Hand-over after the visit to the national rehabilitation service, which buys for its district clinics by open tender.

They need a prosthetic foot for below-knee and above-knee users who walk for hours on earth roads, in sandals, in low shoes or barefoot. Most now wear feet that give nothing back at push-off. They want a foot that stores energy as the user steps on it and returns it, with a soft heel.

- **User:** up to 90 kg. The tender asks for the 100 kg class of ISO 10328: 1,330 N on heel and forefoot two million times, 2,240 N once as proof, and 3,360 N without breaking.
- **Stock:** clinics can't hold many variants. One foot must serve left and right and cover lengths of 240 to 270 mm in steps of 10 mm. A technician sets it with hand tools, without stripping the foot.
- **Size:** no more than 215 mm from floor to top, 95 mm wide at the forefoot and 75 mm at the heel.
- **Mass:** under 1 kg.
- **Leg:** the clinics' receivers have four set screws. They take the usual male pyramid, 16 mm across the flats at the top, 10.5 mm tall, with flanks of about 15 degrees, on a dome of 25 mm radius. The receiver tilts 7 degrees each way for alignment.
- **Surroundings:** mud, standing water, grit and heat. The foot may not depend on being kept clean or greased. Clinics have hex keys and little else.
- **Volume and cost:** 1,500 a year. To win we must make it for about €120, with tooling spread over four years.

We're a plastics and rubber moulder with a small machine shop. This volume won't pay for forging dies or press tools, and two people will assemble the feet at a bench, so hours of handwork per foot are out.

# The design

The load that sizes this foot is push-off. With the shin at 20 degrees, 1,330 N acts near the toe, about 170 mm ahead of the ankle's bend and 68 mm below it. The lever is 170 cos 20° − 68 sin 20° = 136 mm, which gives 181 N m two million times and 305 N m in the proof test. I design to 185 and 310 N m. Heel strike puts the same forces on the back of the foot. Nothing is driven, so there are no cables or seals to plan.

**Where the spring comes from**

A pinned ankle with rubber blocks is the obvious layout. But with a block 40 mm from the pin, 310 N m becomes nearly 8 kN on pin and bushes that run in grit without grease. I prefer leaves that bend, with no sliding bearing. Carbon laminate would make the lightest leaves, but hand lay-up goes against both the €120 and the two people at the bench. I choose injection-moulded PA6-GF30. I take 60 MPa as its limit for a lasting load, and about 175 MPa for breaking in bending.

There are two leaves. An upright blade runs down from the leg and curves forward under the instep; a sole spring lies beneath it from toe to heel. One moulding with both branches would save a joint, but would fix toe, ankle and heel in one large tool.

The blade is 23 mm deep and 50 to 53 mm wide. Solid, it would sink and void in the mould, so six grooves from behind, 2.2 mm wide at the root, leave ribs no thicker than 6.3 mm on a 3.5 mm skin. With plain ribs the shank's second moment is about 40,000 mm⁴, and its back sees 185,000 × 12.4 / 40,000 = 57 MPa. The lever grows by about a tenth as the foot bends, which makes 63 MPa: too much. So the five inner ribs rise another 3.5 mm out of the back. That gives about 55,000 mm⁴ and 49 MPa, or 54 with the longer lever.

The sole spring's tongue is 11.4 mm deep where it leaves the blade's tip, and thins to about 4 mm at its end, where the moment vanishes. At its root, 1,330 N × 51 mm is 68 N m, and with about 7,000 mm⁴ the underside sees 51 MPa.

**A soft heel that doesn't snap**

The arch behind the joint is solid, 5.6 mm thick and about 57 mm wide. Alone it can't carry a heel strike: 1,330 N at 60 mm is 80 N m, and on a section modulus of 300 mm³ that is 266 MPa. A hard rubber bumper therefore stands between the sole spring's tail and the blade's back. A plain wedge would be squeezed out backward when wet, so a 24 mm wide strut behind the nose leans about 40 degrees, nearly square to the blade, and three buttresses on the tail back it. Arch and bumper together are the cushion.

**Bolting to plastic that creeps**

Plastic under a bolt head relaxes. I hold the clamping pressure to 15 MPa with metal plates, and put two DIN 6796 disc springs under each M8 and M6 head to follow the creep.

The adapter is bolted to the front of the blade, not to its end. On the end, its bolts would have to run lengthwise into the cored ribs. Lapped over the front, its 45 mm seat adds no height, and the foot stays at 194 mm of the 215 allowed. Two M8 bolts, 19 mm apart, come from behind with 5.9 kN each. The seat's lower edge stands 0.2 mm clear, so the blade bears on the bend above it. With the fulcrum at the edge, the upper bolt would see roughly 4.5 kN in walking; at the top of the bend, about 8 mm higher, 6.6 kN. So it isn't shown that the seat stays shut: where the blade bears has to be worked out, and if the bolt sees more than 5.9 kN, it needs more clamp and a larger backing plate. At proof it sees 7.5 to 11 kN: the top may part briefly, but an A4-80 thread yields near 22 kN, and the button head is good for about 80 per cent of that. The adapter is aluminium 7075-T6, at about 100 g. In steel it would be 280 g and take the foot past 1 kg.

The leaves are joined by two M6 bolts side by side from below, 2.3 kN each, into a tapped nut plate. The tongue levers on the blade's tip, about 51 mm ahead of the bolts and 51 mm behind the load, so the proof load pulls on the pair with about 2.2 kN against 4.6 kN of clamp. Their 7 mm holes cut through two of the blade's ribs, so the middle rib between them is wider, at 6.3 mm. A shallow saddle keys the blade lengthwise, and two cheeks stop it swinging.

**One foot, four lengths**

Four fixed lengths would mean four sets of toe tooling and four items on each clinic's shelf. Instead a rubber toe cap slides over the tongue. The tongue curves so that the foot rolls, so the cap's floor and the tongue's underside are arcs about one axis, 160 mm above the floor. Each 4 degree turn shortens the foot by 10 mm, and the tread stays on the ground to within half a millimetre. One M4 screw from below locks the cap through one of four holes. The instep cover's free edge overlaps it at every length, so no cover comes off. Everything is symmetric, for left or right.

**Making and assembling it**

At 1,500 a year moulds pay. The leaves are gated at one end so that the fibres run lengthwise, and their bolt holes are drilled afterwards, so no knit lines lie beside them. Bumper and toe cap are pressed in natural rubber. The instep cover, heel cup, arch skirt and adapter cap are TPU, with draft and walls of 2 to 3 mm, and 4 mm in the heel's tread. The adapter is turned and milled from bar, and the flat plates are laser-cut, since forging and press tools are ruled out. Bolts, disc springs, M4 screws and brass inserts are bought.

The bumper goes on the sole spring, then the blade, nut plate, washer plate and spring bolts. The adapter, its backing plate and bolts follow, then its cap, the heel cup, the arch skirt, the toe cap and last the instep cover. Both bolt pairs stay within reach of a hex key, the lower one through a window in the skirt, so a clinic can retighten them.

**What I can promise, and what I doubt**

- Length 240 to 270 mm in 10 mm steps, one screw, left or right: met.
- Height: met, 194 mm. Width: met, about 83 mm over the instep cover and 67 mm at the heel.
- Mass under 1 kg: met on paper. Adding up the pieces gives about 850 g.
- Leg interface: 16 mm flats, 10.5 mm height and the 25 mm dome are met. The flanks are 14 degrees, so fit and the 7 degree tilt are to be tested in the clinics' receivers.
- ISO 10328, 100 kg class: not shown at the adapter's seat; the rest is to be tested, with thin margins. I estimate just under 60 MPa at the blade's worst places in walking. At proof its rib tips reach about 1.4 per cent strain, more than I trust to spring back fully, so a little set is likely. At 3,360 N I estimate 145 MPa. If the adapter's lower edge bore on the blade, local compression would pass 80 MPa in walking, over my 60 MPa. So the seat follows the blade's bend with a radius of 18 mm against 20 mm, and the bending blade rolls onto it. The pressure there has to be worked out before release; if it is still over 60 MPa, the seat must bear on a longer stretch.
- Mud, water, grit and heat: there is no bearing to clog, and the bolts are stainless. But the adapter, into which the M8 bolts thread, and the washer plate under the arch are bare aluminium, which corrodes beside stainless steel in standing water: both must be anodised and the adapter's threads sealed, which isn't in the model yet. PA6 softens as it warms and takes up water, so the springs must be tested hot and wet. Worse, in slippery mud the bumper may slide out at around 2,500 N, short of 3,360 N. The user would fall, so before release the blade's back needs a moulded ledge that catches the strut's head without help from friction. Its root adds stress to a blade already near its limit, so the two must be worked out together. The model doesn't yet have this ledge. So the foot misses this need as drawn, and it is my main worry.
- Energy return and heel feel: to be tested. The arch keeps its margin only with rubber of 90 to 95 Shore A; on a much softer bumper it could reach its 60 MPa below 1,330 N.
- €120 and bench time: not costed. Moulded leaves in place of laminate, one adjustable toe and laser-cut plates serve it.

Two more compromises: at full length the toe's last 42 mm lie beyond the tongue and only flex, and the steel that forms the blade's grooves is about ten times as deep as it is wide, so it needs careful cooling.

design.py (build123d, millimetres) builds the pieces and their assembly, and ends with product, the parts list, where each made piece names the folder of its shop programs. Its other words: bodies: what moves as one, the first standing still; joins: how the copies of a body hold; joints: a tree, each at 0 in the pose drawn; after: joints that move first; holds_by: the pair that keeps a setting, or hand, or load; lifted: off the floor for this move; stops: copies that meet at the end of a range; springs: their two ends; order: each copy with the way it comes from, and how far; show: about six seconds of the product at work; comes_out: pulls right out; flexes: a piece that bends as the hinge; bends: pressed aside as the other moves; limbs: a latch, tab or flap that bends as part of its piece; carries: the load of its use; yearly: how many are made in a year; spec: the ratings, loads, sizes and flows of such a product; turn: leaves its place by turning; tools: tool points with their payload. Part 1 of 2:

FILE: design.py
"""X runs across the foot, y toward the heel and z up, from the floor under the pyramid.
A side view is a list of corners (y, z) or (y, z, radius)."""

import functools
import math

from build123d import *


STAND, HANG = (Align.CENTER, Align.CENTER, Align.MIN), (Align.CENTER, Align.CENTER, Align.MAX)
THROUGH = 60  # a cut this long to each side passes through the whole foot
DRAFT, FLANK_DRAFT = 1, 0.6

# The foot. Its user falls in the 100 kg class of ISO 10328, which loads heel and forefoot
# two million times with 1330 N, once with the proof load, and once with 3360 N, at which nothing may break
LENGTH, HEIGHT, HEEL_Y = 270, 194, 50
TOE_Y = HEEL_Y - LENGTH
USER_KG, PROOF_LOAD = 90, 2240


def slope(y, z, angle):
    """The plane through this place that rises toward the heel by so many degrees."""
    return Plane(Location((0, y, z), (angle, 0, 0)))


def on(plane, along, above=0):
    """(y, z) of a place given in such a plane."""
    place = plane.from_local_coords((0, along, above))
    return place.Y, place.Z


def meet(first, second):
    """(y, z) where two such planes meet."""
    return on(first, (second.origin - first.origin).dot(second.z_dir) / first.y_dir.dot(second.z_dir))


# The toe cap's floor and the underside of the sole spring's tongue are arcs about one axis across the foot:
# the tread stays on the floor at every size, and the nose sinks under the instep cover as the cap slides back
ROCKER_Y, ROCKER_R = -155, 160
ROCKER_AXIS = (0, ROCKER_Y, ROCKER_R)
SIZE_TURN, SIZE_STEPS = 4, 3  # each turn shortens the foot by 10 mm, from 270 to 240
SIZE_TRAVEL = SIZE_TURN * SIZE_STEPS


def rocker(angle, above=0):
    """The plane that touches the arc so far above the floor, so many degrees behind its lowest point."""
    return Plane(Pos(*ROCKER_AXIS) * Rot(angle, 0, 0) * Pos(0, 0, above - ROCKER_R))


def rocker_line(start, end, above, ahead=1, behind=1):
    """The side view of that arc between two angles, carried straight on at both ends."""
    first, last = rocker(start, above), rocker(end, above)
    return [on(first, -ahead), (*meet(first, last), ROCKER_R - above), on(last, behind)]


# Mouldings. Where a spring is thicker than a wall may be, narrow lengthwise grooves core it out from its hidden side
GROOVE_W, RIB_PITCH, GROOVES, RIB_DRAFT, RIB_ROOT_R = 2.2, 7.7, 6, 0.75, 0.5
BLADE_SKIN, SOLE_SKIN, END_WALL = 3.5, 4, 3
COVER_T, COVER_EDGE_R = 2.5, 0.8
INNER_T = 2  # walls inside the covers

# Both bolted joints clamp the plastic itself, between plates that keep it to 15 MPa, and can be tightened again.
# Two DIN 6796 disc springs, rim on rim under each head, follow its creep and shrinkage.
# A disc is (bore, outside, thickness, free height, height as tightened)
ADAPTER_DISC, SPRING_DISC = (8.4, 18, 2, 2.6, 2.4), (6.4, 14, 1.5, 2, 1.89)

# The adapter's bolts (9.5 N m, 5.9 kN each) and plate
BOLT_D, BOLT_PITCH, BOLT_CLEAR, BOLT_HEAD_D, BOLT_HEAD_H, BOLT_KEY = 8, 1.25, 8.5, 14, 4.4, 5
ADAPTER_BOLT_L, ADAPTER_BOLT_PITCH, ADAPTER_BOLT_MID = 50, 19, 154.5
BACKING_W, BACKING_L, BACKING_R, BACKING_T = 34, 39, 4, 5

# The springs' bolts (2.8 N m, 2.3 kN each) come from under the arch, square to JOINT
JOINT = slope(-74, 15.2, 17)
SPRING_BOLT_D, SPRING_BOLT_CLEAR, BLADE_BOLT_CLEAR, SPRING_HEAD_D, SPRING_HEAD_H, SPRING_BOLT_KEY = 6, 6.4, 7, 10.5, 3.3, 4
SPRING_BOLT_L, SPRING_BOLT_PITCH, SPRING_GRIP, SOLE_GRIP = 40, 2 * RIB_PITCH, 28, 6.5
JOINT_PLATE_W, JOINT_PLATE_L, JOINT_PLATE_R, WASHER_T, NUT_PLATE_T, PLATE_PLAY = 30, 15, 7, 3, 5, 0.5

# The covers' screws and inserts; an insert is drawn as melted in, at its hole's size
SCREW_D, SCREW_PITCH, SCREW_CLEAR, SCREW_L, SCREW_HEAD_D, SCREW_HEAD_H, SCREW_KEY = 4, 0.7, 4.5, 8, 7.6, 2.2, 2.5
TREAD_HEAD_D, TREAD_SUNK = 8.96, 0.8  # countersunk in the treads of heel and toe
INSERT_D, INSERT_L, INSERT_HOLE_L, INSERT_BOSS_D, INSERT_SUNK = 5, 6, 7, 9, 0.3
LEAD_IN = 0.4

# Sole spring: one arched leaf. Its tongue runs into the toe cap, and its tail lies on the heel cup's floor
TOE_FLOOR_T, TOE_PLAY = 3.7, 0.1
TONGUE_T, TONGUE_HALF, TONGUE_TIP, TONGUE_ROOT, TONGUE_R = 11.4, 33.5, -178, -112, 12
TONGUE_FALL = 9  # its top falls toward the tip, so that it is evenly stressed
TONGUE_UNDER = TOE_FLOOR_T + TOE_PLAY
TONGUE_TOP = TONGUE_UNDER + TONGUE_T
ARCH_T, ARCH_R, SOLE_EDGE_R = 5.6, 45, 1.5
ARCH_FALL = slope(-23.5, 12.9, -21)
SADDLE = slope(*on(JOINT, 0, SOLE_GRIP), 11)  # the blade lies in a shallow saddle, which keys it lengthwise
POMMEL = slope(*on(SADDLE, -13), -2)
TAIL_HALF, TAIL_END, TAIL_R, TAIL_T, TAIL_WALL = 24, 42, 20, 6.5, 2.2
CUP_TOE, CUP_FLOOR_T = -7, 4
CUP_FLOOR = slope(CUP_TOE, CUP_FLOOR_T, FLANK_DRAFT)
TAIL_TOP = CUP_FLOOR.offset(TAIL_T)
SOLE_UNDER = [*rocker_line(-12, 13, TONGUE_UNDER)[:2], (*on(rocker(13, TONGUE_UNDER), 4), 20), (*on(JOINT, -14), 20),
              (*meet(JOINT, ARCH_FALL), ARCH_R), (*meet(ARCH_FALL, CUP_FLOOR), 60), on(CUP_FLOOR, THROUGH)]
SOLE_TOP = [*rocker_line(TONGUE_FALL, 13, TONGUE_TOP, ahead=50)[:2], (*meet(rocker(13, TONGUE_TOP), POMMEL), 30), (*on(POMMEL, 0), 60),
            (*meet(SADDLE, ARCH_FALL.offset(ARCH_T)), ARCH_R + ARCH_T), (*meet(ARCH_FALL.offset(ARCH_T), TAIL_TOP), 45), on(TAIL_TOP, THROUGH)]
ARCH_FRONT, ARCH_REAR = -63, -7  # between these the leaf is solid, and bends under the heel
CHEEK_Y, CHEEK_L, CHEEK_T, CHEEK_TOP, CHEEK_PLAY = -93, 16, 3, 24, 0.2  # two cheeks keep the blade from swinging aside
GROOVE_FRONT = -168
OUTER_GROOVES = [(26.5, GROOVE_FRONT, -102), (25.5, -105, -68)]  # x, front and rear; they pass inside the cheeks
# The tail's three middle ribs end in buttresses, which back the bumper
STOP_Y, STOP_L, STOP_TOP, STOP_ROOT_R, STOP_PLAY = 34, 5.6, 19, 3, 0.2

# Blade: one leaf with flanks of even depth and well-rounded rear edges. A raised band runs down its lower face
BLADE_TOP, BLADE_FRONT, BLADE_W, BLADE_T, BLADE_TIP = 175, 10, 53.5, 23, -127
BLADE_BACK = BLADE_FRONT + BLADE_T
BLADE_CORNER_R, BLADE_EDGE_R, BACK_EDGE_R = 8, 2, 8
BAND_W, BAND_H, BAND_LEAN = 43.5, 4.5, 25
KNEE_Z, KNEE_R, SHANK_LEAN = 134, 20, 22
SHANK = slope(BLADE_FRONT, KNEE_Z, 90 - SHANK_LEAN)
SHANK_BACK, BLADE_FOOT = SHANK.offset(-BLADE_T), JOINT.offset(SPRING_GRIP)
TIP_TAPER, RUN_OUT = slope(*on(BLADE_FOOT, -14), 21), 7  # the foot tapers to its tip, and the rounds run out on it


def shank(z):
    """(y, z) on the straight face below the blade's knee."""
    return meet(SHANK, slope(0, z, 0))


KNEE = [(BLADE_FRONT, BLADE_TOP), (BLADE_FRONT, KNEE_Z, KNEE_R)]
BACK_KNEE = [(BLADE_BACK, BLADE_TOP), (*meet(SHANK_BACK, slope(BLADE_BACK, 0, 90)), 50)]
BLADE_BAND = [*KNEE, (*meet(SHANK, BLADE_FOOT), 100), (*on(TIP_TAPER, 0), 60), on(TIP_TAPER, -40)]
BLADE_FACE = [*KNEE, (*meet(SHANK, BLADE_FOOT.offset(-BAND_H)), 100), on(BLADE_FOOT, -55, -BAND_H)]
BLADE_REAR = [*BACK_KNEE, (*meet(SHANK_BACK, SADDLE), 115), on(SADDLE, 0)]
BLADE_ROUNDS = [*BACK_KNEE, (*meet(SHANK_BACK, SADDLE.offset(-RUN_OUT)), 115), on(SADDLE, -60, -RUN_OUT)]
# The middle rib is wider, since the springs' bolts pass through both its neighbours
BLADE_GROOVES = (4.25, 1.5 * RIB_PITCH, 2.5 * RIB_PITCH)
TIE_Z, TIE_T, TIE_H = 138.5, 2.2, 14  # a web ties it to them where the adapter's lower bolt cuts it off
# Where the moment is greatest, the five inner ribs rise out of the back in a crest, which ends in a land for the backing plate
CREST_H, LAND_H, CREST_RISE = 3.5, 2.5, slope(7, 72, 55)
CREST, LAND_Y = SHANK_BACK.offset(-CREST_H), BLADE_BACK + LAND_H
BLADE_CREST = [(LAND_Y, ADAPTER_BOLT_MID + BACKING_L / 2), (*meet(CREST, slope(LAND_Y, 0, 90)), 40), (*meet(CREST, CREST_RISE), 100), on(CREST_RISE, -3)]

# Adapter, with the standard male pyramid of modular legs (for a receiver with four set screws)
PYRAMID_W, PYRAMID_H, NECK_R = 16, 10.5, 2
PYRAMID_FLANK = 14
PYRAMID_TOP_D, PYRAMID_CORNER_D, PYRAMID_CORNER_H = 18.5, 20.5, 3
DOME_R, DOME_FLAT_D, ADAPTER_D, ADAPTER_W, ADAPTER_BOTTOM = 25, 23, 41, 32.5, 129.5
DOME_TOP = HEIGHT - PYRAMID_H
DOME_CENTRE = DOME_TOP - math.sqrt(DOME_R**2 - (DOME_FLAT_D / 2) ** 2)
DOME_RIM = DOME_CENTRE + math.sqrt(DOME_R**2 - (ADAPTER_D / 2) ** 2)
SCALLOP_R, SCALLOP_Z = 22, 162
ADAPTER_FACE = [(-23.5, 180), (-13.8, 165, 25), (-6.5, ADAPTER_BOTTOM, 16), (ADAPTER_D, ADAPTER_BOTTOM)]
# The seat follows the blade's knee a little more tightly, so that the bending blade rolls onto it, and its lower edge stands 0.2 mm clear
SEAT_Z, SEAT_R, SEAT_LEAN = 133.7, 18, 26
SEAT = slope(BLADE_FRONT, SEAT_Z, 90 - SEAT_LEAN)
ADAPTER_SEAT = [(BLADE_FRONT, BLADE_TOP), (BLADE_FRONT, SEAT_Z, SEAT_R), on(SEAT, -10)]
RECESS_W, RECESS_L, RECESS_TILT = 13, 45.5, 20
RECESS = Plane(Location((0, -7.7, 156), (90 + RECESS_TILT, 0, 0)))
GROOVE_DEPTH, GROOVE_L, GROOVE_R = 1.6, 12, 5  # dovetail grooves at the recess's floor
CAP_PLAY, CAP_BARB = 0.1, 0.6

# Instep cover: its sections are rows of (y, half width, base, crown, shoulder)
INSTEP_ROWS = [(-185, 48, 15, 21, 42), (-155, 47, 13, 28.5, 32), (-125, 45.5, 12, 37.5, 24), (-95, 44, 14, 49, 25), (-65, 42.5, 21, 63.5, 23), (-35, 41, 34, 83, 33), (-5, 38, 50, 110, 33)]
COLLAR_Z, COLLAR_CORNER_R = 76.2, 3
INSTEP_RIM = [(-184, 23.5), (-163, 20.4), (-134, 17.1), (-105, 18.8), (-64, 31.3), (-28, 54.3), (-5.5, COLLAR_Z)]
INSTEP_HOLE_D = 11.5
INSTEP_WELLS = [(-100.5, 41), (-59, 54.5)]  # y, and the z of the floor

# Toe cap: one smooth moulding of hard rubber, 85 Shore A, fully rounded at its rim. It is pushed over the tongue, which carries the step
TOE_HALF, TOE_TAPER, TOE_CORNER_R, TOE_BOW, TOE_T, TOE_TOP_R, TOE_FOOT_R = 41.5, 1.5, 20, 4, 16.9, 6, 7
TOE_DISH_R, TREAD_R, TREAD_CROWN_R = 160, 146, 270  # top and tread curve up to the nose, the tread also a little to each side
TOE_TILT, TOE_NOSE = 6, -50
TOE_PLAN = rocker(-TOE_TILT)  # its outline is drawn on this plane, with the nose so far along it
TOE_MOUTH, TOE_MOUTH_R = slope(-148, 0, 82), 1.5
# Its pocket opens evenly toward the mouth along this slope, and holds the whole tongue at the shortest size
POCKET_SLOPE, POCKET_DRAFT, TOE_END_PLAY = TONGUE_FALL - SIZE_TRAVEL, 0.5, 0.1
NOTCH_W, NOTCH_Y, NOTCH_R = 56, -160, 3  # a notch in its roof clears the blade's tip
# Two webs tie floor and roof, and fill the nose at the long sizes; they run in slots of the tongue
WEB_T, WEB_X, WEB_PLAY, WEB_END, WEB_SLOT_L = 3.2, 1.5 * RIB_PITCH, 0.3, -185, 33
# The length's lock: a screw goes through one of four holes in the tread into the tongue
LOCK_Y = -167

# Heel cup: its sections are rows of (z, radius, back). Two screws through its floor hold it to the tail
CUP_ROWS = [(-2, 33, HEEL_Y), (20, 32.5, 48.5), (38, 31.3, 43), (58, 29.8, 35), (78, 29, 30.5)]
CUP_FRONT, CUP_FOOT_R, CUP_BEVEL = -26, 4.5, 11
CROWN = 4  # its tread stands so far below its rim
CUP_RIM = [(CUP_TOE, -3), (CUP_TOE, 9, 3), (-19.5, 13, 7), (-23.5, 25, 12), (-4.5, 42, 50), (5.5, 75, 6), (HEEL_Y + 5, 73)]
SHELF_Z, SHELF_FRONT, SHELF_T = 43.5, -2.5, 2.5
SHELF_BAY_Y, SHELF_PLAY = 29, 1  # the shelf embraces the bumper's strut
CUP_SCREW_X, CUP_SCREW_Y = 16.5, 22  # beside the bumper's strut

# Arch skirt
SKIRT_FRONT, SKIRT_REAR, SKIRT_CORNER_R, SKIRT_FOOT_R, SKIRT_PLAY = -114, -11, 5, 1.2, 0.8
SKIRT_TOP = [(SKIRT_FRONT - 1, 10.5), (-88, 19.5, 60), (-62, 22, 60), (-34, 17.4, 50), (-17, 10.2, 2), (SKIRT_REAR + 1, 9.8)]
SKIRT_CLEAR = 5.5  # above the floor, so that heel and ball carry the standing user
SKIRT_UNDER = [(SKIRT_FRONT - 1, SKIRT_CLEAR + 0.3), (-100, SKIRT_CLEAR, 100), (-44, SKIRT_CLEAR, 100), (SKIRT_REAR + 1, SKIRT_CLEAR + 1.7)]
SKIRT_FLOOR_Z, SKIRT_FLOOR_END = SKIRT_CLEAR + INNER_T, -44
SKIRT_SCREW_X, SKIRT_SCREW_Y, SKIRT_SCREW_Z, SKIRT_WELL_D = 3 * RIB_PITCH, -72, 10, 8.2  # beside the springs' bolts, where the sole spring hardly bends

# Heel bumper: a wedge of hard rubber, 90 to 95 Shore A. Its nose lies on the arch, and curves away from the blade
BUMPER_W, BUMPER_STEP = 52, slope(-23, 40, 101)
# Behind it a narrower strut leads the heel's load from the buttresses almost squarely into the blade's back, so that it keeps its seat better when wet.
# In slippery mud it may still slide out at around 2500 N: the blade's back needs a ledge to catch its head, which isn't drawn yet.
# A window, open below, parts the two
STRUT_W, STRUT_REAR, BUMPER_SQUEEZE = 24, STOP_Y - STOP_PLAY, 0.5
BUMPER_SIDE = [(STRUT_REAR - 12.5, 0), (STRUT_REAR, 12.5, 2), (STRUT_REAR, 24, 12), (1, 68, 0), (-13, 52, 0), (-38, 29, 3), (-38, 0)]
WINDOW, WINDOW_R = [(-15, 3), (16, 3), (-22, 43)], 3


def lean(length, angle=DRAFT):
    return length * math.tan(math.radians(angle))


def trace(corners):
    """A side view's line, with its corners rounded."""
    with BuildLine() as line:
        FilletPolyline([c[:2] for c in corners], radius=[c[2] for c in corners[1:-1]])
    return line.wire()


def between(upper, lower):
    """The face between two side views that run the same way."""
    with BuildSketch() as face:
        with BuildLine():
            add([trace(upper), trace(lower)])
            Line(upper[0][:2], lower[0][:2])
            Line(upper[-1][:2], lower[-1][:2])
        make_face()
    return face.sketch


def closed(corners, *points):
    """The face that a side view and some further points enclose."""
    with BuildSketch() as face:
        with BuildLine():
            add(trace(corners))
            Polyline(corners[-1][:2], *points, corners[0][:2])
        make_face()
    return face.sketch


def across(face, half=THROUGH):
    """A face of the side view, drawn out to both sides."""
    with BuildPart() as prism:
        extrude(Plane.YZ * face, amount=half, both=True)
    return prism.part


def up_to(corners, z):
    """All that lies between a side view and the level z."""
    return across(closed(corners, (corners[-1][0], z), (corners[0][0], z)))


def parallel(corners, distance):
    """The side view so far to the left of this one."""
    ways = [math.atan2(b[1] - a[1], b[0] - a[0]) for a, b in zip(corners, corners[1:])]
    moved = []
    for (y, z, *radius), before, after in zip(corners, [ways[0], *ways], [*ways, ways[-1]]):
        turn = (after - before + math.pi) % math.tau - math.pi
        way, reach = before + turn / 2, distance / math.cos(turn / 2)
        moved.append((y - reach * math.sin(way), z + reach * math.cos(way), *[r - distance * math.copysign(1, turn) for r in radius]))
    return moved


def along(corners, section):
    """A section swept along a side view; its y points to the line's left."""
    path = Plane.YZ * trace(corners)
    with BuildPart() as swept:
        sweep(Plane(path @ 0, x_dir=(1, 0, 0), z_dir=-(path % 0)) * section, path)
    return swept.part


def border(faces):
    """The edges round a group of faces."""
    return [edge for face in faces for edge in face.edges() if sum(edge in other.edges() for other in faces) == 1]


def post(diameter, length, angle=DRAFT):
    """A drafted round that hangs from z = 0, where it has this diameter, and widens downward."""
    return Solid.make_cone(diameter / 2 + lean(length, angle), diameter / 2, length, Plane.XY.offset(-length))


def seat_hole(diameter, depth):
    """A hole that hangs from z = 0, with a lead-in."""
    r = diameter / 2
    with BuildPart() as hole:
        with BuildSketch(Plane.XZ):
            Polygon((0, LEAD_IN), (0, -depth), (r, -depth), (r, -LEAD_IN), (r + 2 * LEAD_IN, LEAD_IN), align=None)
        revolve(axis=Axis.Z)
    return hole.part


FLIP = Rot(180, 0, 0)


def at_adapter_bolts(y):
    """Places on the adapter's bolts, with z toward the heel."""
    return [Location((0, y, ADAPTER_BOLT_MID + side * ADAPTER_BOLT_PITCH / 2), (-90, 0, 0)) for side in (1, -1)]


def at_spring_bolts(above):
    """Places on the springs' bolts, so far above the sole spring's underside, with z toward their heads."""
    return [JOINT.location * Pos(side * SPRING_BOLT_PITCH / 2, 0, above) * FLIP for side in (1, -1)]


def at_instep_screws(above=0):
    return [Pos(0, y, seat + above) for y, seat in INSTEP_WELLS]


def at_skirt_screws(below=0):
    """Places on the skirt's screws, with z toward the floor."""
    return [Pos(side * SKIRT_SCREW_X, SKIRT_SCREW_Y, SKIRT_SCREW_Z - below) * FLIP for side in (1, -1)]


def at_cup_screws(above):
    """Places on the heel cup's screws, so far above its tread, with z toward the floor."""
    return [Pos(side * CUP_SCREW_X, *on(CUP_FLOOR, CUP_SCREW_Y - CUP_TOE, above - CUP_FLOOR_T)) * FLIP for side in (1, -1)]


def sized(steps):
    """Where the tongue lies in the toe cap, so many sizes shorter."""
    return Pos(*ROCKER_AXIS) * Rot(-steps * SIZE_TURN, 0, 0) * Pos(*ROCKER_AXIS).inverse()


def at_lock(above, steps=0):
    """A place on the lock's screw, or on its hole so many sizes shorter, with z toward the floor."""
    return sized(steps) * Pos(0, LOCK_Y, ROCKER_R - math.sqrt(ROCKER_R**2 - (LOCK_Y - ROCKER_Y) ** 2) + above) * FLIP


def joint_outline(grow=0):
    """The washer plate, the nut plate and the skirt's window, from above."""
    with BuildSketch() as outline:
        RectangleRounded(JOINT_PLATE_W + 2 * grow, JOINT_PLATE_L + 2 * grow, JOINT_PLATE_R + grow)
    return outline.sketch


def countersink(depth):
    """A tread screw's seat, with the top of its head on z = 0, and its hole, which hangs so deep."""
    head, hole = TREAD_HEAD_D / 2, SCREW_CLEAR / 2
    with BuildPart() as seat:
        with BuildSketch(Plane.XZ):
            Polygon((0, INNER_T), (0, -depth), (hole, -depth), (hole, hole - head), (head, 0), (head + lean(INNER_T, 5 * DRAFT), INNER_T), align=None)
        revolve(axis=Axis.Z)
    return seat.part


def behind(corners):
    """All that lies behind and under a side view of the blade."""
    top, tip = corners[0], corners[-1]
    return across(closed([(top[0], HEIGHT), *corners[1:]], (tip[0], -THROUGH), (LENGTH, -THROUGH), (LENGTH, HEIGHT)))


@functools.cache
def blade_body():
    """The blade as a solid leaf."""
    with BuildPart() as body:
        add(across(between(BLADE_FACE, BLADE_ROUNDS)))
        with BuildSketch(Plane.XZ):
            Trapezoid(BLADE_W, BLADE_TOP, 90 - FLANK_DRAFT, align=(Align.CENTER, Align.MIN))
        extrude(amount=LENGTH, both=True, mode=Mode.INTERSECT)
        flanks = body.faces().filter_by(lambda f: abs(f.normal_at().X) > 0.9)
        back = body.faces().filter_by(lambda f: f.normal_at().Y - f.normal_at().Z > 0.9)
        fillet([edge for edge in flanks.edges() if edge in back.edges()], BACK_EDGE_R)
        with BuildSketch(Plane.XZ) as front:
            Trapezoid(BLADE_W, BLADE_TOP, 90 - FLANK_DRAFT, align=(Align.CENTER, Align.MIN))
            fillet(front.vertices().group_by(Axis.Y)[-1], BLADE_CORNER_R)
        extrude(amount=LENGTH, both=True, mode=Mode.INTERSECT)
        tip = body.faces().sort_by(Axis.Y)[0]
        face = body.faces().filter_by(lambda f: abs(f.normal_at().X) < 0.01 and f.normal_at().Z - f.normal_at().Y > 0.9 and f.center().Z < BLADE_TOP - 1 and f != tip)
        fillet([edge for edge in border(face) if edge not in tip.edges()], BLADE_EDGE_R)
        with BuildSketch(mode=Mode.PRIVATE) as band:
            Trapezoid(BAND_W + 2 * lean(BAND_H + 1, BAND_LEAN), BAND_H + 1, 90 - BAND_LEAN, align=(Align.CENTER, Align.MAX), rotation=180)
        add(along([shank(KNEE_Z - KNEE_R / 2), *BLADE_BAND[2:]], band.sketch))
        split(bisect_by=slope(BLADE_TIP, 0, 90 - DRAFT), keep=Keep.BOTTOM)
        add([behind(BLADE_REAR), up_to(SOLE_TOP, -THROUGH)], mode=Mode.SUBTRACT)
        add(across(between(parallel(BLADE_CREST, -2 * CREST_H), BLADE_CREST), BLADE_GROOVES[-1]))
    return body.part


@functools.cache
def blade_moulding():
    """The blade before its bolt holes, which are drilled, so that no knit lines lie beside them."""
    with BuildSketch() as sections:
        with Locations(*[(side * x, BLADE_SKIN) for x in BLADE_GROOVES for side in (1, -1)]):
            Trapezoid(GROOVE_W + 2 * lean(BLADE_T + CREST_H, RIB_DRAFT), BLADE_T + CREST_H, 90 - RIB_DRAFT, align=(Align.CENTER, Align.MAX), rotation=180)
        fillet(sections.vertices().group_by(Axis.Y)[0], RIB_ROOT_R)
    with BuildPart() as blade:
        add(blade_body())
        with BuildPart(mode=Mode.SUBTRACT):
            add(along(BLADE_BAND, sections.sketch))
            split(bisect_by=slope(BLADE_FRONT, BLADE_TOP - END_WALL, DRAFT), keep=Keep.BOTTOM)
            split(bisect_by=slope(BLADE_TIP + END_WALL, 0, 90 - DRAFT), keep=Keep.BOTTOM)
        with BuildSketch(Plane.XZ.offset(-BLADE_FRONT - BLADE_SKIN)), Locations((0, TIE_Z)):
            Rectangle(2 * RIB_PITCH, TIE_T)
        extrude(amount=-TIE_H, taper=RIB_DRAFT)
        # Two bosses take the inserts of the instep cover's screws
        with BuildPart():
            with Locations(*at_instep_screws()):
                add(post(INSERT_BOSS_D, THROUGH / 4))
            add(behind(parallel(BLADE_BAND, BLADE_SKIN / 2)), mode=Mode.SUBTRACT)
        with Locations(*at_instep_screws()):
            add(seat_hole(INSERT_D, INSERT_HOLE_L), mode=Mode.SUBTRACT)
    return blade.part


def make_blade():
    with BuildPart() as blade:
        add(blade_moulding())
        with Locations(*[place * FLIP for place in at_adapter_bolts(BLADE_FRONT)]):
            add(seat_hole(BOLT_CLEAR, BLADE_T + LAND_H + 1), mode=Mode.SUBTRACT)
        with Locations(*[place * FLIP for place in at_spring_bolts(SPRING_GRIP)]):
            add(seat_hole(BLADE_BOLT_CLEAR, SPRING_GRIP), mode=Mode.SUBTRACT)
    return blade.part


def sole_half(y):
    """Half the sole spring's width: it narrows evenly from the tongue to the tail."""
    return TONGUE_HALF + (TAIL_HALF - TONGUE_HALF) * (max(y, TONGUE_ROOT) - TONGUE_ROOT) / (TAIL_END - TONGUE_ROOT)


def sole_plan(grow=0):
    with BuildSketch() as plan:
        with BuildLine():
            flank = FilletPolyline((0, TONGUE_TIP), (TONGUE_HALF, TONGUE_TIP), (TONGUE_HALF, TONGUE_ROOT), (TAIL_HALF, TAIL_END), (0, TAIL_END), radius=(TONGUE_R, 100, TAIL_R))
            mirror(flank, Plane.YZ)
        make_face()
        if grow:
            offset(amount=grow)
    return plan.sketch


def slots(x, front, rear, width=GROOVE_W):
    """Two slots from above, so far to each side."""
    with BuildSketch() as pair:
        with Locations((0, (front + rear) / 2)), GridLocations(2 * x, 0, 2, 1):
            SlotOverall(rear - front, width, rotation=90)
    return pair.sketch


def sole_grooves():
    """The grooves in tongue and tail, over the skin; they run round the bosses of the inserts."""
    with BuildPart() as room:
        with BuildSketch(Plane.XY.offset(TONGUE_UNDER + SOLE_SKIN)):
            for k in range(GROOVES // 2):
                x = (k + 0.5) * RIB_PITCH
                add([slots(x, GROOVE_FRONT, ARCH_FRONT), slots(x, ARCH_REAR, TAIL_END)])
            add(sole_plan(-TAIL_WALL), mode=Mode.INTERSECT)
            add([slots(*groove) for groove in OUTER_GROOVES])
            with Locations((0, LOCK_Y)):
                Circle(INSERT_BOSS_D / 2 + GROOVE_W)
                Circle(INSERT_BOSS_D / 2, mode=Mode.SUBTRACT)
        extrude(amount=THROUGH / 3, taper=-FLANK_DRAFT)
        with Locations(*[place * FLIP for place in at_cup_screws(CUP_FLOOR_T + TAIL_T + 1)]):
            add(post(INSERT_BOSS_D, TAIL_T), mode=Mode.SUBTRACT)
        add(up_to(parallel(SOLE_UNDER, SOLE_SKIN), THROUGH), mode=Mode.INTERSECT)
    return room.part


def buttresses():
    """They stand on the tail's ribs, and their faces sweep into them."""
    root = on(TAIL_TOP, STOP_Y - CUP_TOE, -STOP_PLAY)[1]
    face = [(STOP_Y + lean(STOP_TOP - root), STOP_TOP), (STOP_Y, root, STOP_ROOT_R), (STOP_Y - 2 * STOP_ROOT_R, root)]
    with BuildPart() as stops:
        with BuildSketch(Plane.XY.offset(root - 1)):
            with Locations((0, STOP_Y)), GridLocations(RIB_PITCH, 0, 3, 1):
                Rectangle(RIB_PITCH - GROOVE_W - STOP_PLAY, 2 * STOP_L)
        extrude(amount=STOP_TOP, taper=FLANK_DRAFT)
        add(across(closed(face, (face[-1][0], 0), (TAIL_END, 0), (TAIL_END, STOP_TOP))), mode=Mode.INTERSECT)
        chamfer(stops.faces().group_by(Axis.Z)[-1].edges(), LEAD_IN)
    return stops.part


@functools.cache
def sole_moulding():
    """The sole spring before its bolt holes."""
    with BuildPart() as sole:
        extrude(sole_plan(), amount=2 * THROUGH / 3, dir=(0, 0, 1), taper=FLANK_DRAFT)
        add(across(between(SOLE_TOP, SOLE_UNDER)), mode=Mode.INTERSECT)
        fillet(border(sole.faces().filter_by(lambda f: abs(f.normal_at().Z) < 0.1)), SOLE_EDGE_R)
        add(sole_grooves(), mode=Mode.SUBTRACT)
        extrude(slots(WEB_X, TONGUE_TIP - WEB_T, WEB_END + WEB_SLOT_L, WEB_T + 2 * WEB_PLAY), amount=THROUGH / 2, dir=(0, 0, 1), taper=-FLANK_DRAFT, mode=Mode.SUBTRACT)
        with BuildSketch(Plane.XY.offset(CHEEK_TOP)):
            with Locations((0, CHEEK_Y)), GridLocations(BLADE_W + CHEEK_T - 2 * (lean(CHEEK_TOP - 2 * CHEEK_T, FLANK_DRAFT) - CHEEK_PLAY), 0, 2, 1):
                SlotOverall(CHEEK_L, CHEEK_T, rotation=90)
        extrude(amount=-2 * CHEEK_T, taper=-FLANK_DRAFT)
        add(buttresses())
        # Bosses for the skirt's inserts
        with Locations(*at_skirt_screws()):
            add(post(INSERT_BOSS_D, INSERT_HOLE_L + 0.5))
            add(seat_hole(INSERT_D, INSERT_HOLE_L), mode=Mode.SUBTRACT)
        with Locations(at_lock(TONGUE_UNDER), *at_cup_screws(CUP_FLOOR_T)):
            add(seat_hole(INSERT_D, TOE_T), mode=Mode.SUBTRACT)
    return sole.part


def make_sole_spring():
    with BuildPart() as sole:
        add(sole_moulding())
        with Locations(*at_spring_bolts(0)):
            add(seat_hole(SPRING_BOLT_CLEAR, 2 * SOLE_GRIP), mode=Mode.SUBTRACT)
    return sole.part


@functools.cache
def adapter_body():
    """The turned dome and barrel, with the front face."""
    with BuildPart() as body:
        with BuildSketch(Plane.XZ):
            with BuildLine():
                Polyline((DOME_FLAT_D / 2, DOME_TOP), (0, DOME_TOP), (0, ADAPTER_BOTTOM), (ADAPTER_D / 2, ADAPTER_BOTTOM), (ADAPTER_D / 2, DOME_RIM))
                RadiusArc((DOME_FLAT_D / 2, DOME_TOP), (ADAPTER_D / 2, DOME_RIM), DOME_R)
            make_face()
        revolve(axis=Axis.Z)
        add(up_to(ADAPTER_FACE, HEIGHT), mode=Mode.INTERSECT)
    return body.part


def pyramid():
    neck = PYRAMID_W / 2 - lean(PYRAMID_H, PYRAMID_FLANK)
    with BuildPart() as head:
        with BuildSketch(Plane.XZ):
            Polygon((0, DOME_TOP), (PYRAMID_CORNER_D / 2, DOME_TOP), (PYRAMID_CORNER_D / 2, HEIGHT - PYRAMID_CORNER_H), (PYRAMID_TOP_D / 2, HEIGHT), (0, HEIGHT), align=None)
        revolve(axis=Axis.Z)
        for view in (Plane.XZ, Plane.YZ):
            with BuildSketch(view):
                with BuildLine():
                    half = FilletPolyline((0, HEIGHT), (PYRAMID_W / 2, HEIGHT), (neck, DOME_TOP), (DOME_R, DOME_TOP), (DOME_R, DOME_RIM), (0, DOME_RIM), radius=(0, NECK_R, 0, 0))
                    mirror(half, Plane.YZ)
                make_face()
            extrude(amount=THROUGH, both=True, mode=Mode.INTERSECT)
    return head.part


def make_adapter():
    with BuildPart() as adapter:
        add([adapter_body(), pyramid()])
        # Flat sides that run out in scallops under the dome
        with BuildSketch(Plane.XZ):
            with Locations((ADAPTER_W / 2 + SCALLOP_R, SCALLOP_Z)):
                Circle(SCALLOP_R)
                Rectangle(2 * SCALLOP_R, THROUGH, align=(Align.CENTER, Align.MAX))
            mirror(about=Plane.YZ)
        extrude(amount=THROUGH, both=True, mode=Mode.SUBTRACT)
        # The seat on the blade's face; the dome lies on its top
        add(across(closed(ADAPTER_SEAT, (THROUGH, ADAPTER_SEAT[-1][1]), (THROUGH, BLADE_TOP))), mode=Mode.SUBTRACT)
        with BuildSketch(RECESS):
            SlotOverall(RECESS_L, RECESS_W, rotation=90)
        extrude(amount=DOME_R, mode=Mode.SUBTRACT)
        with BuildSketch(RECESS):
            RectangleRounded(RECESS_W + 2 * GROOVE_DEPTH, GROOVE_L + 2 * GROOVE_R, GROOVE_R)
        extrude(amount=GROOVE_DEPTH + LEAD_IN, taper=45, mode=Mode.SUBTRACT)
        # M8 threads
        with Locations(*at_adapter_bolts(BLADE_FRONT)):
            add(seat_hole(BOLT_D, THROUGH), mode=Mode.SUBTRACT)
    return adapter.part


def make_adapter_cap():
    with BuildPart() as cap:
        with BuildSketch(RECESS):
            SlotOverall(RECESS_L - CAP_PLAY, RECESS_W - CAP_PLAY, rotation=90)
        extrude(amount=DOME_R)
        chamfer(cap.faces().sort_by(Axis(RECESS.origin, RECESS.z_dir))[0].edges(), LEAD_IN)
        add(adapter_body(), mode=Mode.INTERSECT)
        # Two barbs snap into the grooves
        tip, top = RECESS_W / 2 + CAP_BARB, GROOVE_DEPTH - CAP_BARB - CAP_PLAY
        with BuildSketch(Plane(RECESS.origin, x_dir=RECESS.x_dir, z_dir=-RECESS.y_dir)):
            Polygon((0, 0), (tip - LEAD_IN, 0), (tip, LEAD_IN), (tip, top), (tip - GROOVE_DEPTH, top + GROOVE_DEPTH), (0, top + GROOVE_DEPTH), align=None)
            mirror(about=Plane.YZ)
        extrude(amount=GROOVE_L / 2, both=True)
        # Hollow from behind
        with BuildPart(mode=Mode.SUBTRACT):
            with BuildSketch(RECESS):
                SlotOverall(RECESS_L - 3 * INNER_T, RECESS_W - 2 * INNER_T, rotation=90)
            extrude(amount=RECESS_W, taper=2 * DRAFT)
            add(Pos(-INNER_T * RECESS.z_dir) * adapter_body(), mode=Mode.INTERSECT)
    return cap.part


@functools.cache
def instep_form():
    """The solid whose arched face is the instep cover's outside."""
    with BuildPart() as form:
        for y, half, base, crown, shoulder in INSTEP_ROWS:
            peak = base + (crown - base) * 4 / 3
            with BuildSketch(Plane.XZ.offset(-y)):
                with BuildLine():
                    Bezier((half, base), (shoulder, peak), (-shoulder, peak), (-half, base))
                    Line((-half, base), (half, base))
                make_face()
        loft()
    return form.part


def instep_outline():
    with BuildSketch() as outline:
        with BuildLine():
            Spline(*INSTEP_RIM)
            Polyline(INSTEP_RIM[-1], (INSTEP_RIM[0][0], COLLAR_Z), INSTEP_RIM[0])
        make_face()
        fillet(outline.vertices().sort_by(Axis.X)[-1], COLLAR_CORNER_R)
    return outline.sketch


def make_instep_cover():
    outside = instep_form().faces().sort_by(SortBy.AREA)[-1] & across(instep_outline())
    bore = INSTEP_HOLE_D - 2 * lean(SCREW_L)
    with BuildPart() as cover:
        thicken(outside, -COVER_T)
        fillet(cover.faces().sort_by(SortBy.AREA)[-1].edges(), COVER_EDGE_R)
        # Each hole is the mouth of a well with a screw at its bottom
        with BuildPart():
            with Locations(*[place * FLIP for place in at_instep_screws()]):
                add(post(bore + 2 * INNER_T, THROUGH / 2))
            add(Pos(0, 0, -COVER_T / 2) * instep_form(), mode=Mode.INTERSECT)
        with Locations(*[place * FLIP for place in at_instep_screws(INNER_T)]):
            add(post(bore, THROUGH / 2), mode=Mode.SUBTRACT)
            Cylinder(SCREW_CLEAR / 2, 3 * INNER_T, mode=Mode.SUBTRACT)
    return cover.part


def toe_plan():
    corner = TOE_HALF, TOE_NOSE + TOE_BOW
    with BuildSketch() as plan:
        with BuildLine():
            flanks = Polyline(corner, (TOE_HALF - TOE_TAPER, THROUGH / 2), (TOE_TAPER - TOE_HALF, THROUGH / 2), (-corner[0], corner[1]))
            ThreePointArc(flanks @ 1, (0, TOE_NOSE), flanks @ 0)
        make_face()
        fillet(plan.vertices().group_by(Axis.Y)[0], TOE_CORNER_R)
    return TOE_PLAN * plan.sketch


@functools.cache
def toe_body():
    """The toe cap's outside."""
    with BuildPart() as body:
        # The tread: a crowned section, turned about an axis across the foot
        with BuildSketch(Plane(Pos(0, ROCKER_Y, TREAD_R) * Rot(12, 0, 0) * Pos(0, 0, -TREAD_R) * Rot(90, 0, 0))):
            Circle(TREAD_CROWN_R, align=(Align.CENTER, Align.MIN))
            Rectangle(2 * THROUGH, THROUGH, mode=Mode.INTERSECT)
        revolve(axis=Axis((0, ROCKER_Y, TREAD_R), (-1, 0, 0)), revolution_arc=45)
        extrude(toe_plan(), amount=THROUGH, both=True, mode=Mode.INTERSECT)
        with BuildSketch(Plane.YZ), Locations((ROCKER_Y, TOE_T + TOE_DISH_R)):
            Circle(TOE_DISH_R)
        extrude(amount=THROUGH, both=True, mode=Mode.SUBTRACT)
        split(bisect_by=TOE_MOUTH)
        for side, radius in ((1, TOE_TOP_R), (-1, TOE_FOOT_R)):
            mouth, face = body.faces().sort_by(Axis.Y)[-1], body.faces().filter_by(lambda f: side * f.normal_at().Z > 0.8).sort_by(SortBy.AREA)[-1]
            fillet([edge for edge in face.edges() if edge not in mouth.edges()], radius)
        fillet(body.faces().sort_by(Axis.Y)[-1].edges(), TOE_MOUTH_R)
    return body.part


@functools.cache
def toe_pocket():
    """The room for the tongue, less the webs."""
    roof = rocker_line(POCKET_SLOPE, 12, TONGUE_TOP + TOE_PLAY, ahead=THROUGH)
    floor = rocker_line(-32, POCKET_SLOPE - POCKET_DRAFT, TOE_FLOOR_T, behind=THROUGH)
    with BuildPart() as pocket:
        with BuildSketch(Plane(sized(SIZE_STEPS))) as plan:
            with Locations((0, TONGUE_TIP - TOE_END_PLAY)):
                Trapezoid(2 * (TONGUE_HALF + TOE_PLAY + lean(LENGTH / 3, POCKET_DRAFT)), LENGTH / 3, 90 - POCKET_DRAFT, align=(Align.CENTER, Align.MAX), rotation=180)
            fillet(plan.vertices().group_by(Axis.Y)[0], TONGUE_R)
        extrude(amount=THROUGH, both=True)
        add([up_to(roof, THROUGH), up_to(floor, -THROUGH)], mode=Mode.SUBTRACT)
        split(bisect_by=TOE_MOUTH.offset(-TOE_FLOOR_T))
        mouth = pocket.faces().sort_by(Axis.Y)[-1]
        fillet([edge for edge in border(pocket.faces().filter_by(lambda f: abs(f.normal_at().Z) > 0.8)) if edge not in mouth.edges()], SOLE_EDGE_R)
        with BuildSketch(Plane.XZ.offset(-WEB_END)):
            with GridLocations(2 * WEB_X, 0, 2, 1):
                Rectangle(WEB_T - 2 * lean(WEB_SLOT_L, POCKET_DRAFT), 2 * THROUGH)
        extrude(amount=THROUGH, taper=-POCKET_DRAFT, mode=Mode.SUBTRACT)
    return pocket.part


def toe_notch():
    with BuildPart() as notch:
        with BuildSketch(Plane((0, NOTCH_Y, TONGUE_TOP - 1), x_dir=(1, 0, 0), z_dir=TOE_PLAN.z_dir)):
            RectangleRounded(NOTCH_W, THROUGH / 2, NOTCH_R, align=(Align.CENTER, Align.MIN))
        extrude(amount=TOE_T, taper=-DRAFT)
    return notch.part


def make_toe_cap():
    with BuildPart() as cap:
        add(toe_body())
        add([toe_pocket(), toe_notch()], mode=Mode.SUBTRACT)
        with Locations(*[at_lock(TREAD_SUNK, steps) for steps in range(SIZE_STEPS + 1)]):
            add(countersink(TOE_FLOOR_T + 1), mode=Mode.SUBTRACT)
    return cap.part


@functools.cache
def cup_form(inset=0):
    """The heel cup as a solid, so far inside its outer face. Its sides and its sole open toward the front."""
    with BuildPart() as form:
        for z, radius, back in CUP_ROWS:
            with BuildSketch(Plane.XY.offset(z)):
                with BuildLine():
                    arc = CenterArc((0, back - radius), radius - inset, DRAFT, 180 - 2 * DRAFT)
                    front = CUP_FRONT - inset
                    mouth = (arc @ 0).X + lean((arc @ 0).Y - front)
                    Polyline(arc @ 1, (-mouth, front), (mouth, front), arc @ 0)
                make_face()
        loft()
        split(bisect_by=CUP_FLOOR if inset else CUP_FLOOR.offset(-CUP_FLOOR_T))
        tread = form.faces().sort_by(Axis.Z)[0]
        if inset:
            fillet(tread.edges().sort_by(Axis.Y)[1:], CUP_FOOT_R + 2 * (COVER_T - inset))
        else:
            chamfer(tread.edges().sort_by(Axis.Y)[1:], CUP_BEVEL, CROWN, reference=tread)
            fillet(form.edges().filter_by(lambda e: abs(e.center().Z - CROWN) < 1.5 and e.bounding_box().size.Z < 1.5), CUP_FOOT_R)
    return form.part


def make_heel_cup():
    with BuildPart() as cup:
        add(cup_form())
        add(cup_form(COVER_T), mode=Mode.SUBTRACT)
        add(across(closed(CUP_RIM, (CUP_RIM[-1][0], CUP_RIM[0][1]))), mode=Mode.INTERSECT)
        rim = cup.faces().filter_by(lambda f: abs(f.normal_at().X) < 0.001 and f.area < HEEL_Y**2 / 4 and f.geom_type != GeomType.BSPLINE)
        fillet(border(rim), COVER_EDGE_R)
        # The shelf thickens toward the back, and has a bay for the bumper
        with BuildPart():
            with BuildSketch(Plane.YZ):
                with Locations((SHELF_FRONT, SHELF_Z)):
                    Trapezoid(SHELF_T + 2 * lean(THROUGH, FLANK_DRAFT), THROUGH, 90 - FLANK_DRAFT, align=(Align.CENTER, Align.MAX), rotation=90)
            extrude(amount=THROUGH, both=True)
            add(cup_form(COVER_T / 3), mode=Mode.INTERSECT)
            with BuildSketch(Plane((0, SHELF_BAY_Y, SHELF_Z))) as bay:
                Trapezoid(STRUT_W + 2 * SHELF_PLAY + 2 * lean(THROUGH), THROUGH, 90 - DRAFT, align=(Align.CENTER, Align.MAX))
                fillet(bay.vertices().group_by(Axis.Y)[-1], SHELF_PLAY)
            extrude(amount=SHELF_T, both=True, mode=Mode.SUBTRACT)
        with Locations(*at_cup_screws(TREAD_SUNK)):
            add(countersink(CUP_FLOOR_T + 1), mode=Mode.SUBTRACT)
    return cup.part


def skirt_plan(inset, front, rear, radius):
    """The skirt from above, so far inside its outer face: it follows the sole spring's flanks."""
    right = [(sole_half(y) + SKIRT_PLAY + COVER_T - inset, y) for y in (front, rear)]
    with BuildSketch() as plan:
        Polygon(*right, *[(-x, y) for x, y in right[::-1]], align=None)
        fillet(plan.vertices().group_by(Axis.Y)[0], radius)
        fillet(plan.vertices().group_by(Axis.Y)[-1], SKIRT_FOOT_R + 0.5)
    return plan.sketch


def make_arch_skirt():
    with BuildPart() as skirt:
        extrude(skirt_plan(0, SKIRT_FRONT, SKIRT_REAR, SKIRT_CORNER_R), amount=THROUGH / 2, taper=-DRAFT)
        add(up_to(SKIRT_UNDER, THROUGH), mode=Mode.INTERSECT)
        fillet(border(skirt.faces().filter_by(lambda f: f.normal_at().Z < -0.9)), SKIRT_FOOT_R)
        add(up_to(SKIRT_TOP, THROUGH), mode=Mode.SUBTRACT)
        # It is a tray between two end walls; behind it only the side walls run on
        extrude(Pos(0, 0, SKIRT_FLOOR_Z) * skirt_plan(COVER_T, SKIRT_FRONT + COVER_T, SKIRT_FLOOR_END - COVER_T, SKIRT_CORNER_R - COVER_T), amount=THROUGH / 2, taper=-DRAFT, mode=Mode.SUBTRACT)
        extrude(Pos(0, 0, -1) * skirt_plan(COVER_T + 0.1, SKIRT_FLOOR_END, 0, 1), amount=THROUGH / 2, taper=-DRAFT, mode=Mode.SUBTRACT)
        with BuildPart(mode=Mode.SUBTRACT):
            extrude(sole_plan(SKIRT_PLAY - 0.15), amount=THROUGH / 2, dir=(0, 0, 1), taper=-DRAFT)
            add(up_to(SOLE_UNDER, THROUGH), mode=Mode.INTERSECT)
        # Wells for its two screws, and a window for the springs' bolts
        with Locations(*[place * FLIP for place in at_skirt_screws()]):
            add(post(SKIRT_WELL_D + 2 * INNER_T, SKIRT_SCREW_Z - SKIRT_CLEAR - INNER_T / 2))
            Cylinder(SCREW_CLEAR / 2, 2 * SKIRT_SCREW_Z, mode=Mode.SUBTRACT)
        with Locations(*[place * FLIP for place in at_skirt_screws(INNER_T)]):
            add(post(SKIRT_WELL_D, SKIRT_SCREW_Z), mode=Mode.SUBTRACT)
        extrude(Pos(0, on(JOINT, 0, -2 * WASHER_T)[0]) * joint_outline(PLATE_PLAY), amount=SKIRT_SCREW_Z + 1, dir=(0, 0, 1), taper=-DRAFT, mode=Mode.SUBTRACT)
    return skirt.part


def make_heel_bumper():
    with BuildPart() as bumper:
        with BuildSketch(Plane.YZ):
            add(closed(BUMPER_SIDE))
            add(closed(SOLE_TOP, (SOLE_TOP[-1][0], -1), (SOLE_TOP[0][0], -1)), mode=Mode.SUBTRACT)
            add(closed(parallel(BLADE_REAR, -BUMPER_SQUEEZE), (TOE_Y, 0), (TOE_Y, HEIGHT)), mode=Mode.SUBTRACT)
        extrude(amount=BUMPER_W / 2, taper=DRAFT)
        with BuildSketch(Plane.YZ.offset(STRUT_W / 2)):
            Polygon(*[on(BUMPER_STEP, along, -behind) for along, behind in ((-THROUGH, 0), (THROUGH, 0), (0, 3 * THROUGH))], align=None)
        extrude(amount=BUMPER_W / 2, dir=(1, 0, 0), taper=-DRAFT, mode=Mode.SUBTRACT)
        with BuildSketch(Plane.YZ) as window:
            Polygon(*WINDOW, align=None)
            fillet(window.vertices(), WINDOW_R)
        extrude(amount=BUMPER_W / 2, taper=-DRAFT, mode=Mode.SUBTRACT)
        mirror(about=Plane.YZ)
    return bumper.part


def make_backing_plate():
    with BuildPart() as plate:
        with BuildSketch():
            RectangleRounded(BACKING_W, BACKING_L, BACKING_R)
            with GridLocations(0, ADAPTER_BOLT_PITCH, 1, 2):
                Circle(BOLT_CLEAR / 2, mode=Mode.SUBTRACT)
        extrude(amount=BACKING_T)
    return plate.part


def joint_plate(thickness, hole):
    with BuildPart() as plate:
        with BuildSketch():
            add(joint_outline())
            with GridLocations(SPRING_BOLT_PITCH, 0, 2, 1):
                Circle(hole / 2, mode=Mode.SUBTRACT)
        extrude(amount=thickness)
    return plate.part


def make_washer_plate():
    return joint_plate(WASHER_T, SPRING_BOLT_CLEAR)


def make_nut_plate():
    return joint_plate(NUT_PLATE_T, SPRING_BOLT_D)


def disc_spring(bore, outside, thickness, free, height):
    """DIN 6796, as tightened, standing on its rim."""
    flat = 0.4 * thickness
    with BuildPart() as disc:
        with BuildSketch(Plane.XZ):
            Polygon((bore / 2, height - thickness), (outside / 2 - flat, 0), (outside / 2, 0), (outside / 2, thickness), (bore / 2 + flat, height), (bore / 2, height), align=None)
        revolve(axis=Axis.Z)
    return disc.part

def make_adapter_disc():
    return disc_spring(*ADAPTER_DISC)


def make_spring_disc():
    return disc_spring(*SPRING_DISC)


def button_screw(d, length, head_d, head_h, key):
    """ISO 7380."""
    with BuildPart() as screw:
        with BuildSketch(Plane.XZ):
            with BuildLine():
                outline = Polyline((0.35 * d, head_h), (0, head_h), (0, -length), (0.42 * d, -length), (d / 2, 0.08 * d - length), (d / 2, 0), (head_d / 2, 0), (head_d / 2, 0.15 * head_h))
                RadiusArc(outline @ 0, outline @ 1, 0.55 * head_d)
            make_face()
        revolve(axis=Axis.Z)
        with BuildSketch(Plane.XY.offset(head_h)):
            RegularPolygon(key / 2, 6, major_radius=False)
        extrude(amount=-0.6 * head_h, mode=Mode.SUBTRACT)
    return screw.part


def make_adapter_bolt():
    return button_screw(BOLT_D, ADAPTER_BOLT_L, BOLT_HEAD_D, BOLT_HEAD_H, BOLT_KEY)


def make_spring_bolt():
    return button_screw(SPRING_BOLT_D, SPRING_BOLT_L, SPRING_HEAD_D, SPRING_HEAD_H, SPRING_BOLT_KEY)


def make_cover_screw():
    return button_screw(SCREW_D, SCREW_L, SCREW_HEAD_D, SCREW_HEAD_H, SCREW_KEY)


def make_tread_screw():
    """ISO 10642."""
    with BuildPart() as screw:
        Cylinder(SCREW_D / 2, SCREW_L, align=HANG)
        chamfer(screw.edges().sort_by(Axis.Z)[0], LEAD_IN)
        Cone(SCREW_D / 2, TREAD_HEAD_D / 2, (TREAD_HEAD_D - SCREW_D) / 2, align=HANG)
        with BuildSketch():
            RegularPolygon(SCREW_KEY / 2, 6, major_radius=False)
        extrude(amount=-0.6 * SCREW_KEY, mode=Mode.SUBTRACT)
    return screw.part


def make_insert():
    with BuildPart() as insert:
        Cylinder(INSERT_D / 2, INSERT_L, align=HANG)
        Hole(SCREW_D / 2)
    return insert.part


def rim_on_rim(places, disc):
    """Places for a pair of disc springs on each of these."""
    return [place * Pos(0, 0, disc[-1]) * way for place in places for way in (FLIP, Location())]


if __name__ == "__main__":
    adapter_disc, spring_disc, insert = make_adapter_disc(), make_spring_disc(), make_insert()
    adapter_bolt, spring_bolt, cover_screw, tread_screw = make_adapter_bolt(), make_spring_bolt(), make_cover_screw(), make_tread_screw()
    assembly = Compound(children=[
        Location() * make_sole_spring(),  # Sole spring-1
        Location() * make_blade(),  # Blade-1
        Location() * make_heel_bumper(),  # Heel bumper-1
        Location() * make_adapter(),  # Adapter-1
        Location() * make_adapter_cap(),  # Adapter cap-1
        Location() * make_instep_cover(),  # Instep cover-1
        Location() * make_toe_cap(),  # Toe cap-1
        Location() * make_heel_cup(),  # Heel cup-1
        Location() * make_arch_skirt(),  # Arch skirt-1
        Location((0, LAND_Y, ADAPTER_BOLT_MID), (-90, 0, 0)) * make_backing_plate(),  # Backing plate-1
        JOINT.offset(-WASHER_T).location * make_washer_plate(),  # Washer plate-1
        BLADE_FOOT.location * make_nut_plate(),  # Nut plate-1
        at_lock(TREAD_SUNK) * tread_screw,  # Lock screw-1
        *[place * adapter_disc for place in rim_on_rim(at_adapter_bolts(LAND_Y + BACKING_T), ADAPTER_DISC)],  # Adapter disc
        *[place * spring_disc for place in rim_on_rim(at_spring_bolts(-WASHER_T), SPRING_DISC)],  # Spring disc
        *[place * adapter_bolt for place in at_adapter_bolts(LAND_Y + BACKING_T + 2 * ADAPTER_DISC[-1])],  # Adapter bolt
        *[place * spring_bolt for place in at_spring_bolts(-WASHER_T - 2 * SPRING_DISC[-1])],  # Spring bolt
        *[place * insert for place in at_instep_screws() + at_skirt_screws() + at_cup_screws(CUP_FLOOR_T + INSERT_SUNK) + [at_lock(TONGUE_UNDER + INSERT_SUNK)]],  # Insert
        *[place * cover_screw for place in at_instep_screws(INNER_T) + at_skirt_screws(INNER_T)],  # Cover screw
        *[place * tread_screw for place in at_cup_screws(TREAD_SUNK)],  # Heel screw
    ])

# The foot is passive: the user's weight bends its two leaf springs, and it has no drives, cables or boards.
# Its alignment, 7 degrees each way, is set on the dome by the leg's receiver, which is no part of it.
# Each leaf bends along its whole free length; its outer end then turns about these places
BLADE_PIVOT, HEEL_PIVOT, FOREFOOT_PIVOT = (0, -8, 72), (0, -24, 17), (0, BLADE_TIP - 1, 12)
STRUT_HEAD, STRUT_FOOT = (-8, 54), 23  # (y, z) where the bumper bears on the blade, and y where it stands on the tail
# The ranges are what a hard step gives, and what the leaves spring back from
BLADE_BEND, HEEL_BEND, FOREFOOT_BEND = (-3, 8), 14, 3.5
TOE_OFF, TOE_OFF_L = tuple(-rocker(POCKET_SLOPE).y_dir), 35
LOCK_OUT = 360 * math.ceil(SCREW_L / SCREW_PITCH + 2)
SPRING = {"material": "PA6-GF30", "finish": "#242424 plastic"}
COVER = {"material": "TPU", "finish": "#303030 plastic"}
ALUMINIUM = {"material": "aluminium 7075-T6", "finish": "aluminium"}
STAINLESS = {"material": "stainless steel 304", "finish": "stainless steel"}
DISC = {"material": "stainless spring steel 301", "finish": "stainless steel"}
TREAD_SCREW = {"bought": f"ISO10642 M{SCREW_D}x{SCREW_L} with locking patch", "material": "stainless steel 304", "finish": "blackened steel"}

product = {
    "name": "Circleg prosthetic foot",
    "yearly": 1500,
    "pieces": {
        "Sole spring": {"folder": "sole_spring", **SPRING},
        "Blade": {"folder": "blade", **SPRING},
        "Heel bumper": {"folder": "heel_bumper", "material": "rubber NR", "finish": "black rubber"},
        "Adapter": {"folder": "adapter", **ALUMINIUM,
                    "threads": [{"male": False, "d": BOLT_D, "pitch": BOLT_PITCH, "from": tuple(place.position), "to": tuple(place.position - (0, DOME_R, 0))} for place in at_adapter_bolts(BLADE_FRONT)]},
        "Adapter cap": {"folder": "adapter_cap", "material": "TPU", "finish": "black plastic"},
        "Instep cover": {"folder": "instep_cover", **COVER},
        "Toe cap": {"folder": "toe_cap", **COVER, "material": "rubber NR"},
        "Heel cup": {"folder": "heel_cup", **COVER},
        "Arch skirt": {"folder": "arch_skirt", **COVER},
        "Backing plate": {"folder": "backing_plate", **ALUMINIUM, "finish": "black anodised aluminium"},
        "Washer plate": {"folder": "washer_plate", **ALUMINIUM},
        "Nut plate": {"folder": "nut_plate", **STAINLESS},
        "Adapter disc": {"bought": "disc spring DIN 6796 {} x {} x {} stainless, free height {}".format(*ADAPTER_DISC), **DISC},
        "Spring disc": {"bought": "disc spring DIN 6796 {} x {} x {} stainless, free height {}".format(*SPRING_DISC), **DISC},
        "Adapter bolt": {"bought": f"ISO7380 M{BOLT_D}x{ADAPTER_BOLT_L} A4-80 with locking patch", "material": "stainless steel 316", "finish": "stainless steel"},
        "Spring bolt": {"bought": f"ISO7380 M{SPRING_BOLT_D}x{SPRING_BOLT_L} A4-80 with locking patch", "material": "stainless steel 316", "finish": "stainless steel"},
        "Lock screw": TREAD_SCREW,
        "Heel screw": TREAD_SCREW,
        "Insert": {"bought": f"INSERT M{SCREW_D}x{INSERT_L}", "finish": "brass"},
        "Cover screw": {"bought": f"ISO7380 M{SCREW_D}x{SCREW_L} with locking patch", "material": "stainless steel 304", "finish": "blackened steel"},
    },
    "bodies": {
        "foot": ["Sole spring-1", "Blade-1"],
        "shin": ["Adapter-1", "Adapter cap-1", "Backing plate-1", "Adapter bolt-1", "Adapter bolt-2", *[f"Adapter disc-{k}" for k in (1, 2, 3, 4)]],
        "cup": ["Heel cup-1", "Heel screw-1", "Heel screw-2", "Insert-5", "Insert-6"],
        "toe": ["Toe cap-1"],
        "lock screw": ["Lock screw-1"],
    },
    "joins": [
        # The inserts are knurled and melted in; they are drawn smooth
        *[[f"Insert-{k}", "Blade-1", "press"] for k in (1, 2)],
        *[[f"Insert-{k}", "Sole spring-1", "press"] for k in (3, 4, 5, 6, 7)],
        ["Adapter cap-1", "Adapter-1", "snap"],
    ],
    "joints": [
        {"name": "blade", "type": "hinge", "on": "foot", "moves": "shin", "at": BLADE_PIVOT, "axis": [1, 0, 0], "range": BLADE_BEND, "flexes": "Blade-1"},
        {"name": "heel", "type": "hinge", "on": "foot", "moves": "cup", "at": HEEL_PIVOT, "axis": [1, 0, 0], "range": [0, HEEL_BEND], "flexes": "Sole spring-1"},
        {"name": "lock", "type": "screw", "on": "forefoot", "moves": "lock screw", "at": tuple(at_lock(0).position), "axis": [0, 0, -1], "pitch": SCREW_PITCH, "range": [0, LOCK_OUT], "comes_out": True, "lifted": True},
        # With the lock's screw out, the toe cap moves 30 mm back along the curved tongue, in three steps, or pulls straight off
        {"name": "length", "type": "turn-slide", "on": "forefoot", "moves": "toe", "at": ROCKER_AXIS, "axis": TOE_OFF, "about": [1, 0, 0],
         "range": {"slide": [0, TOE_OFF_L], "turn": [0, SIZE_TRAVEL]}, "after": {"lock": LOCK_OUT}, "holds_by": ["Lock screw-1", "Toe cap-1"], "comes_out": True, "lifted": True},
    ],
    "limbs": [{"name": "forefoot", "of": "Sole spring-1", "box": [[-THROUGH, TOE_Y, 0], [THROUGH, FOREFOOT_PIVOT[1], THROUGH]], "at": FOREFOOT_PIVOT, "axis": [-1, 0, 0],
               "range": [0, FOREFOOT_BEND], "with": ["Insert-7"]}],
    "stops": [{"joint": "length.turn", "at": SIZE_TRAVEL, "between": ["Toe cap-1", "forefoot"]}],
    "springs": [
        {"copy": "Blade-1", "from": ["foot", (0, *on(JOINT, 0, SPRING_GRIP / 2))], "to": ["shin", (0, BLADE_FRONT + BLADE_T / 2, ADAPTER_BOLT_MID)]},
        {"copy": "Sole spring-1", "from": ["foot", (0, *on(JOINT, 0, SOLE_GRIP / 2))], "to": ["cup", (0, CUP_SCREW_Y, CUP_FLOOR_T + TAIL_T / 2)]},
        {"copy": "Heel bumper-1", "from": ["foot", (0, *STRUT_HEAD)], "to": ["cup", (0, *on(TAIL_TOP, STRUT_FOOT - CUP_TOE))]},
    ],
    "bends": [["Instep cover-1", "Toe cap-1"], ["Heel cup-1", "Blade-1"]],  # in a hard step the cup's soft rim spreads over the blade's round edges
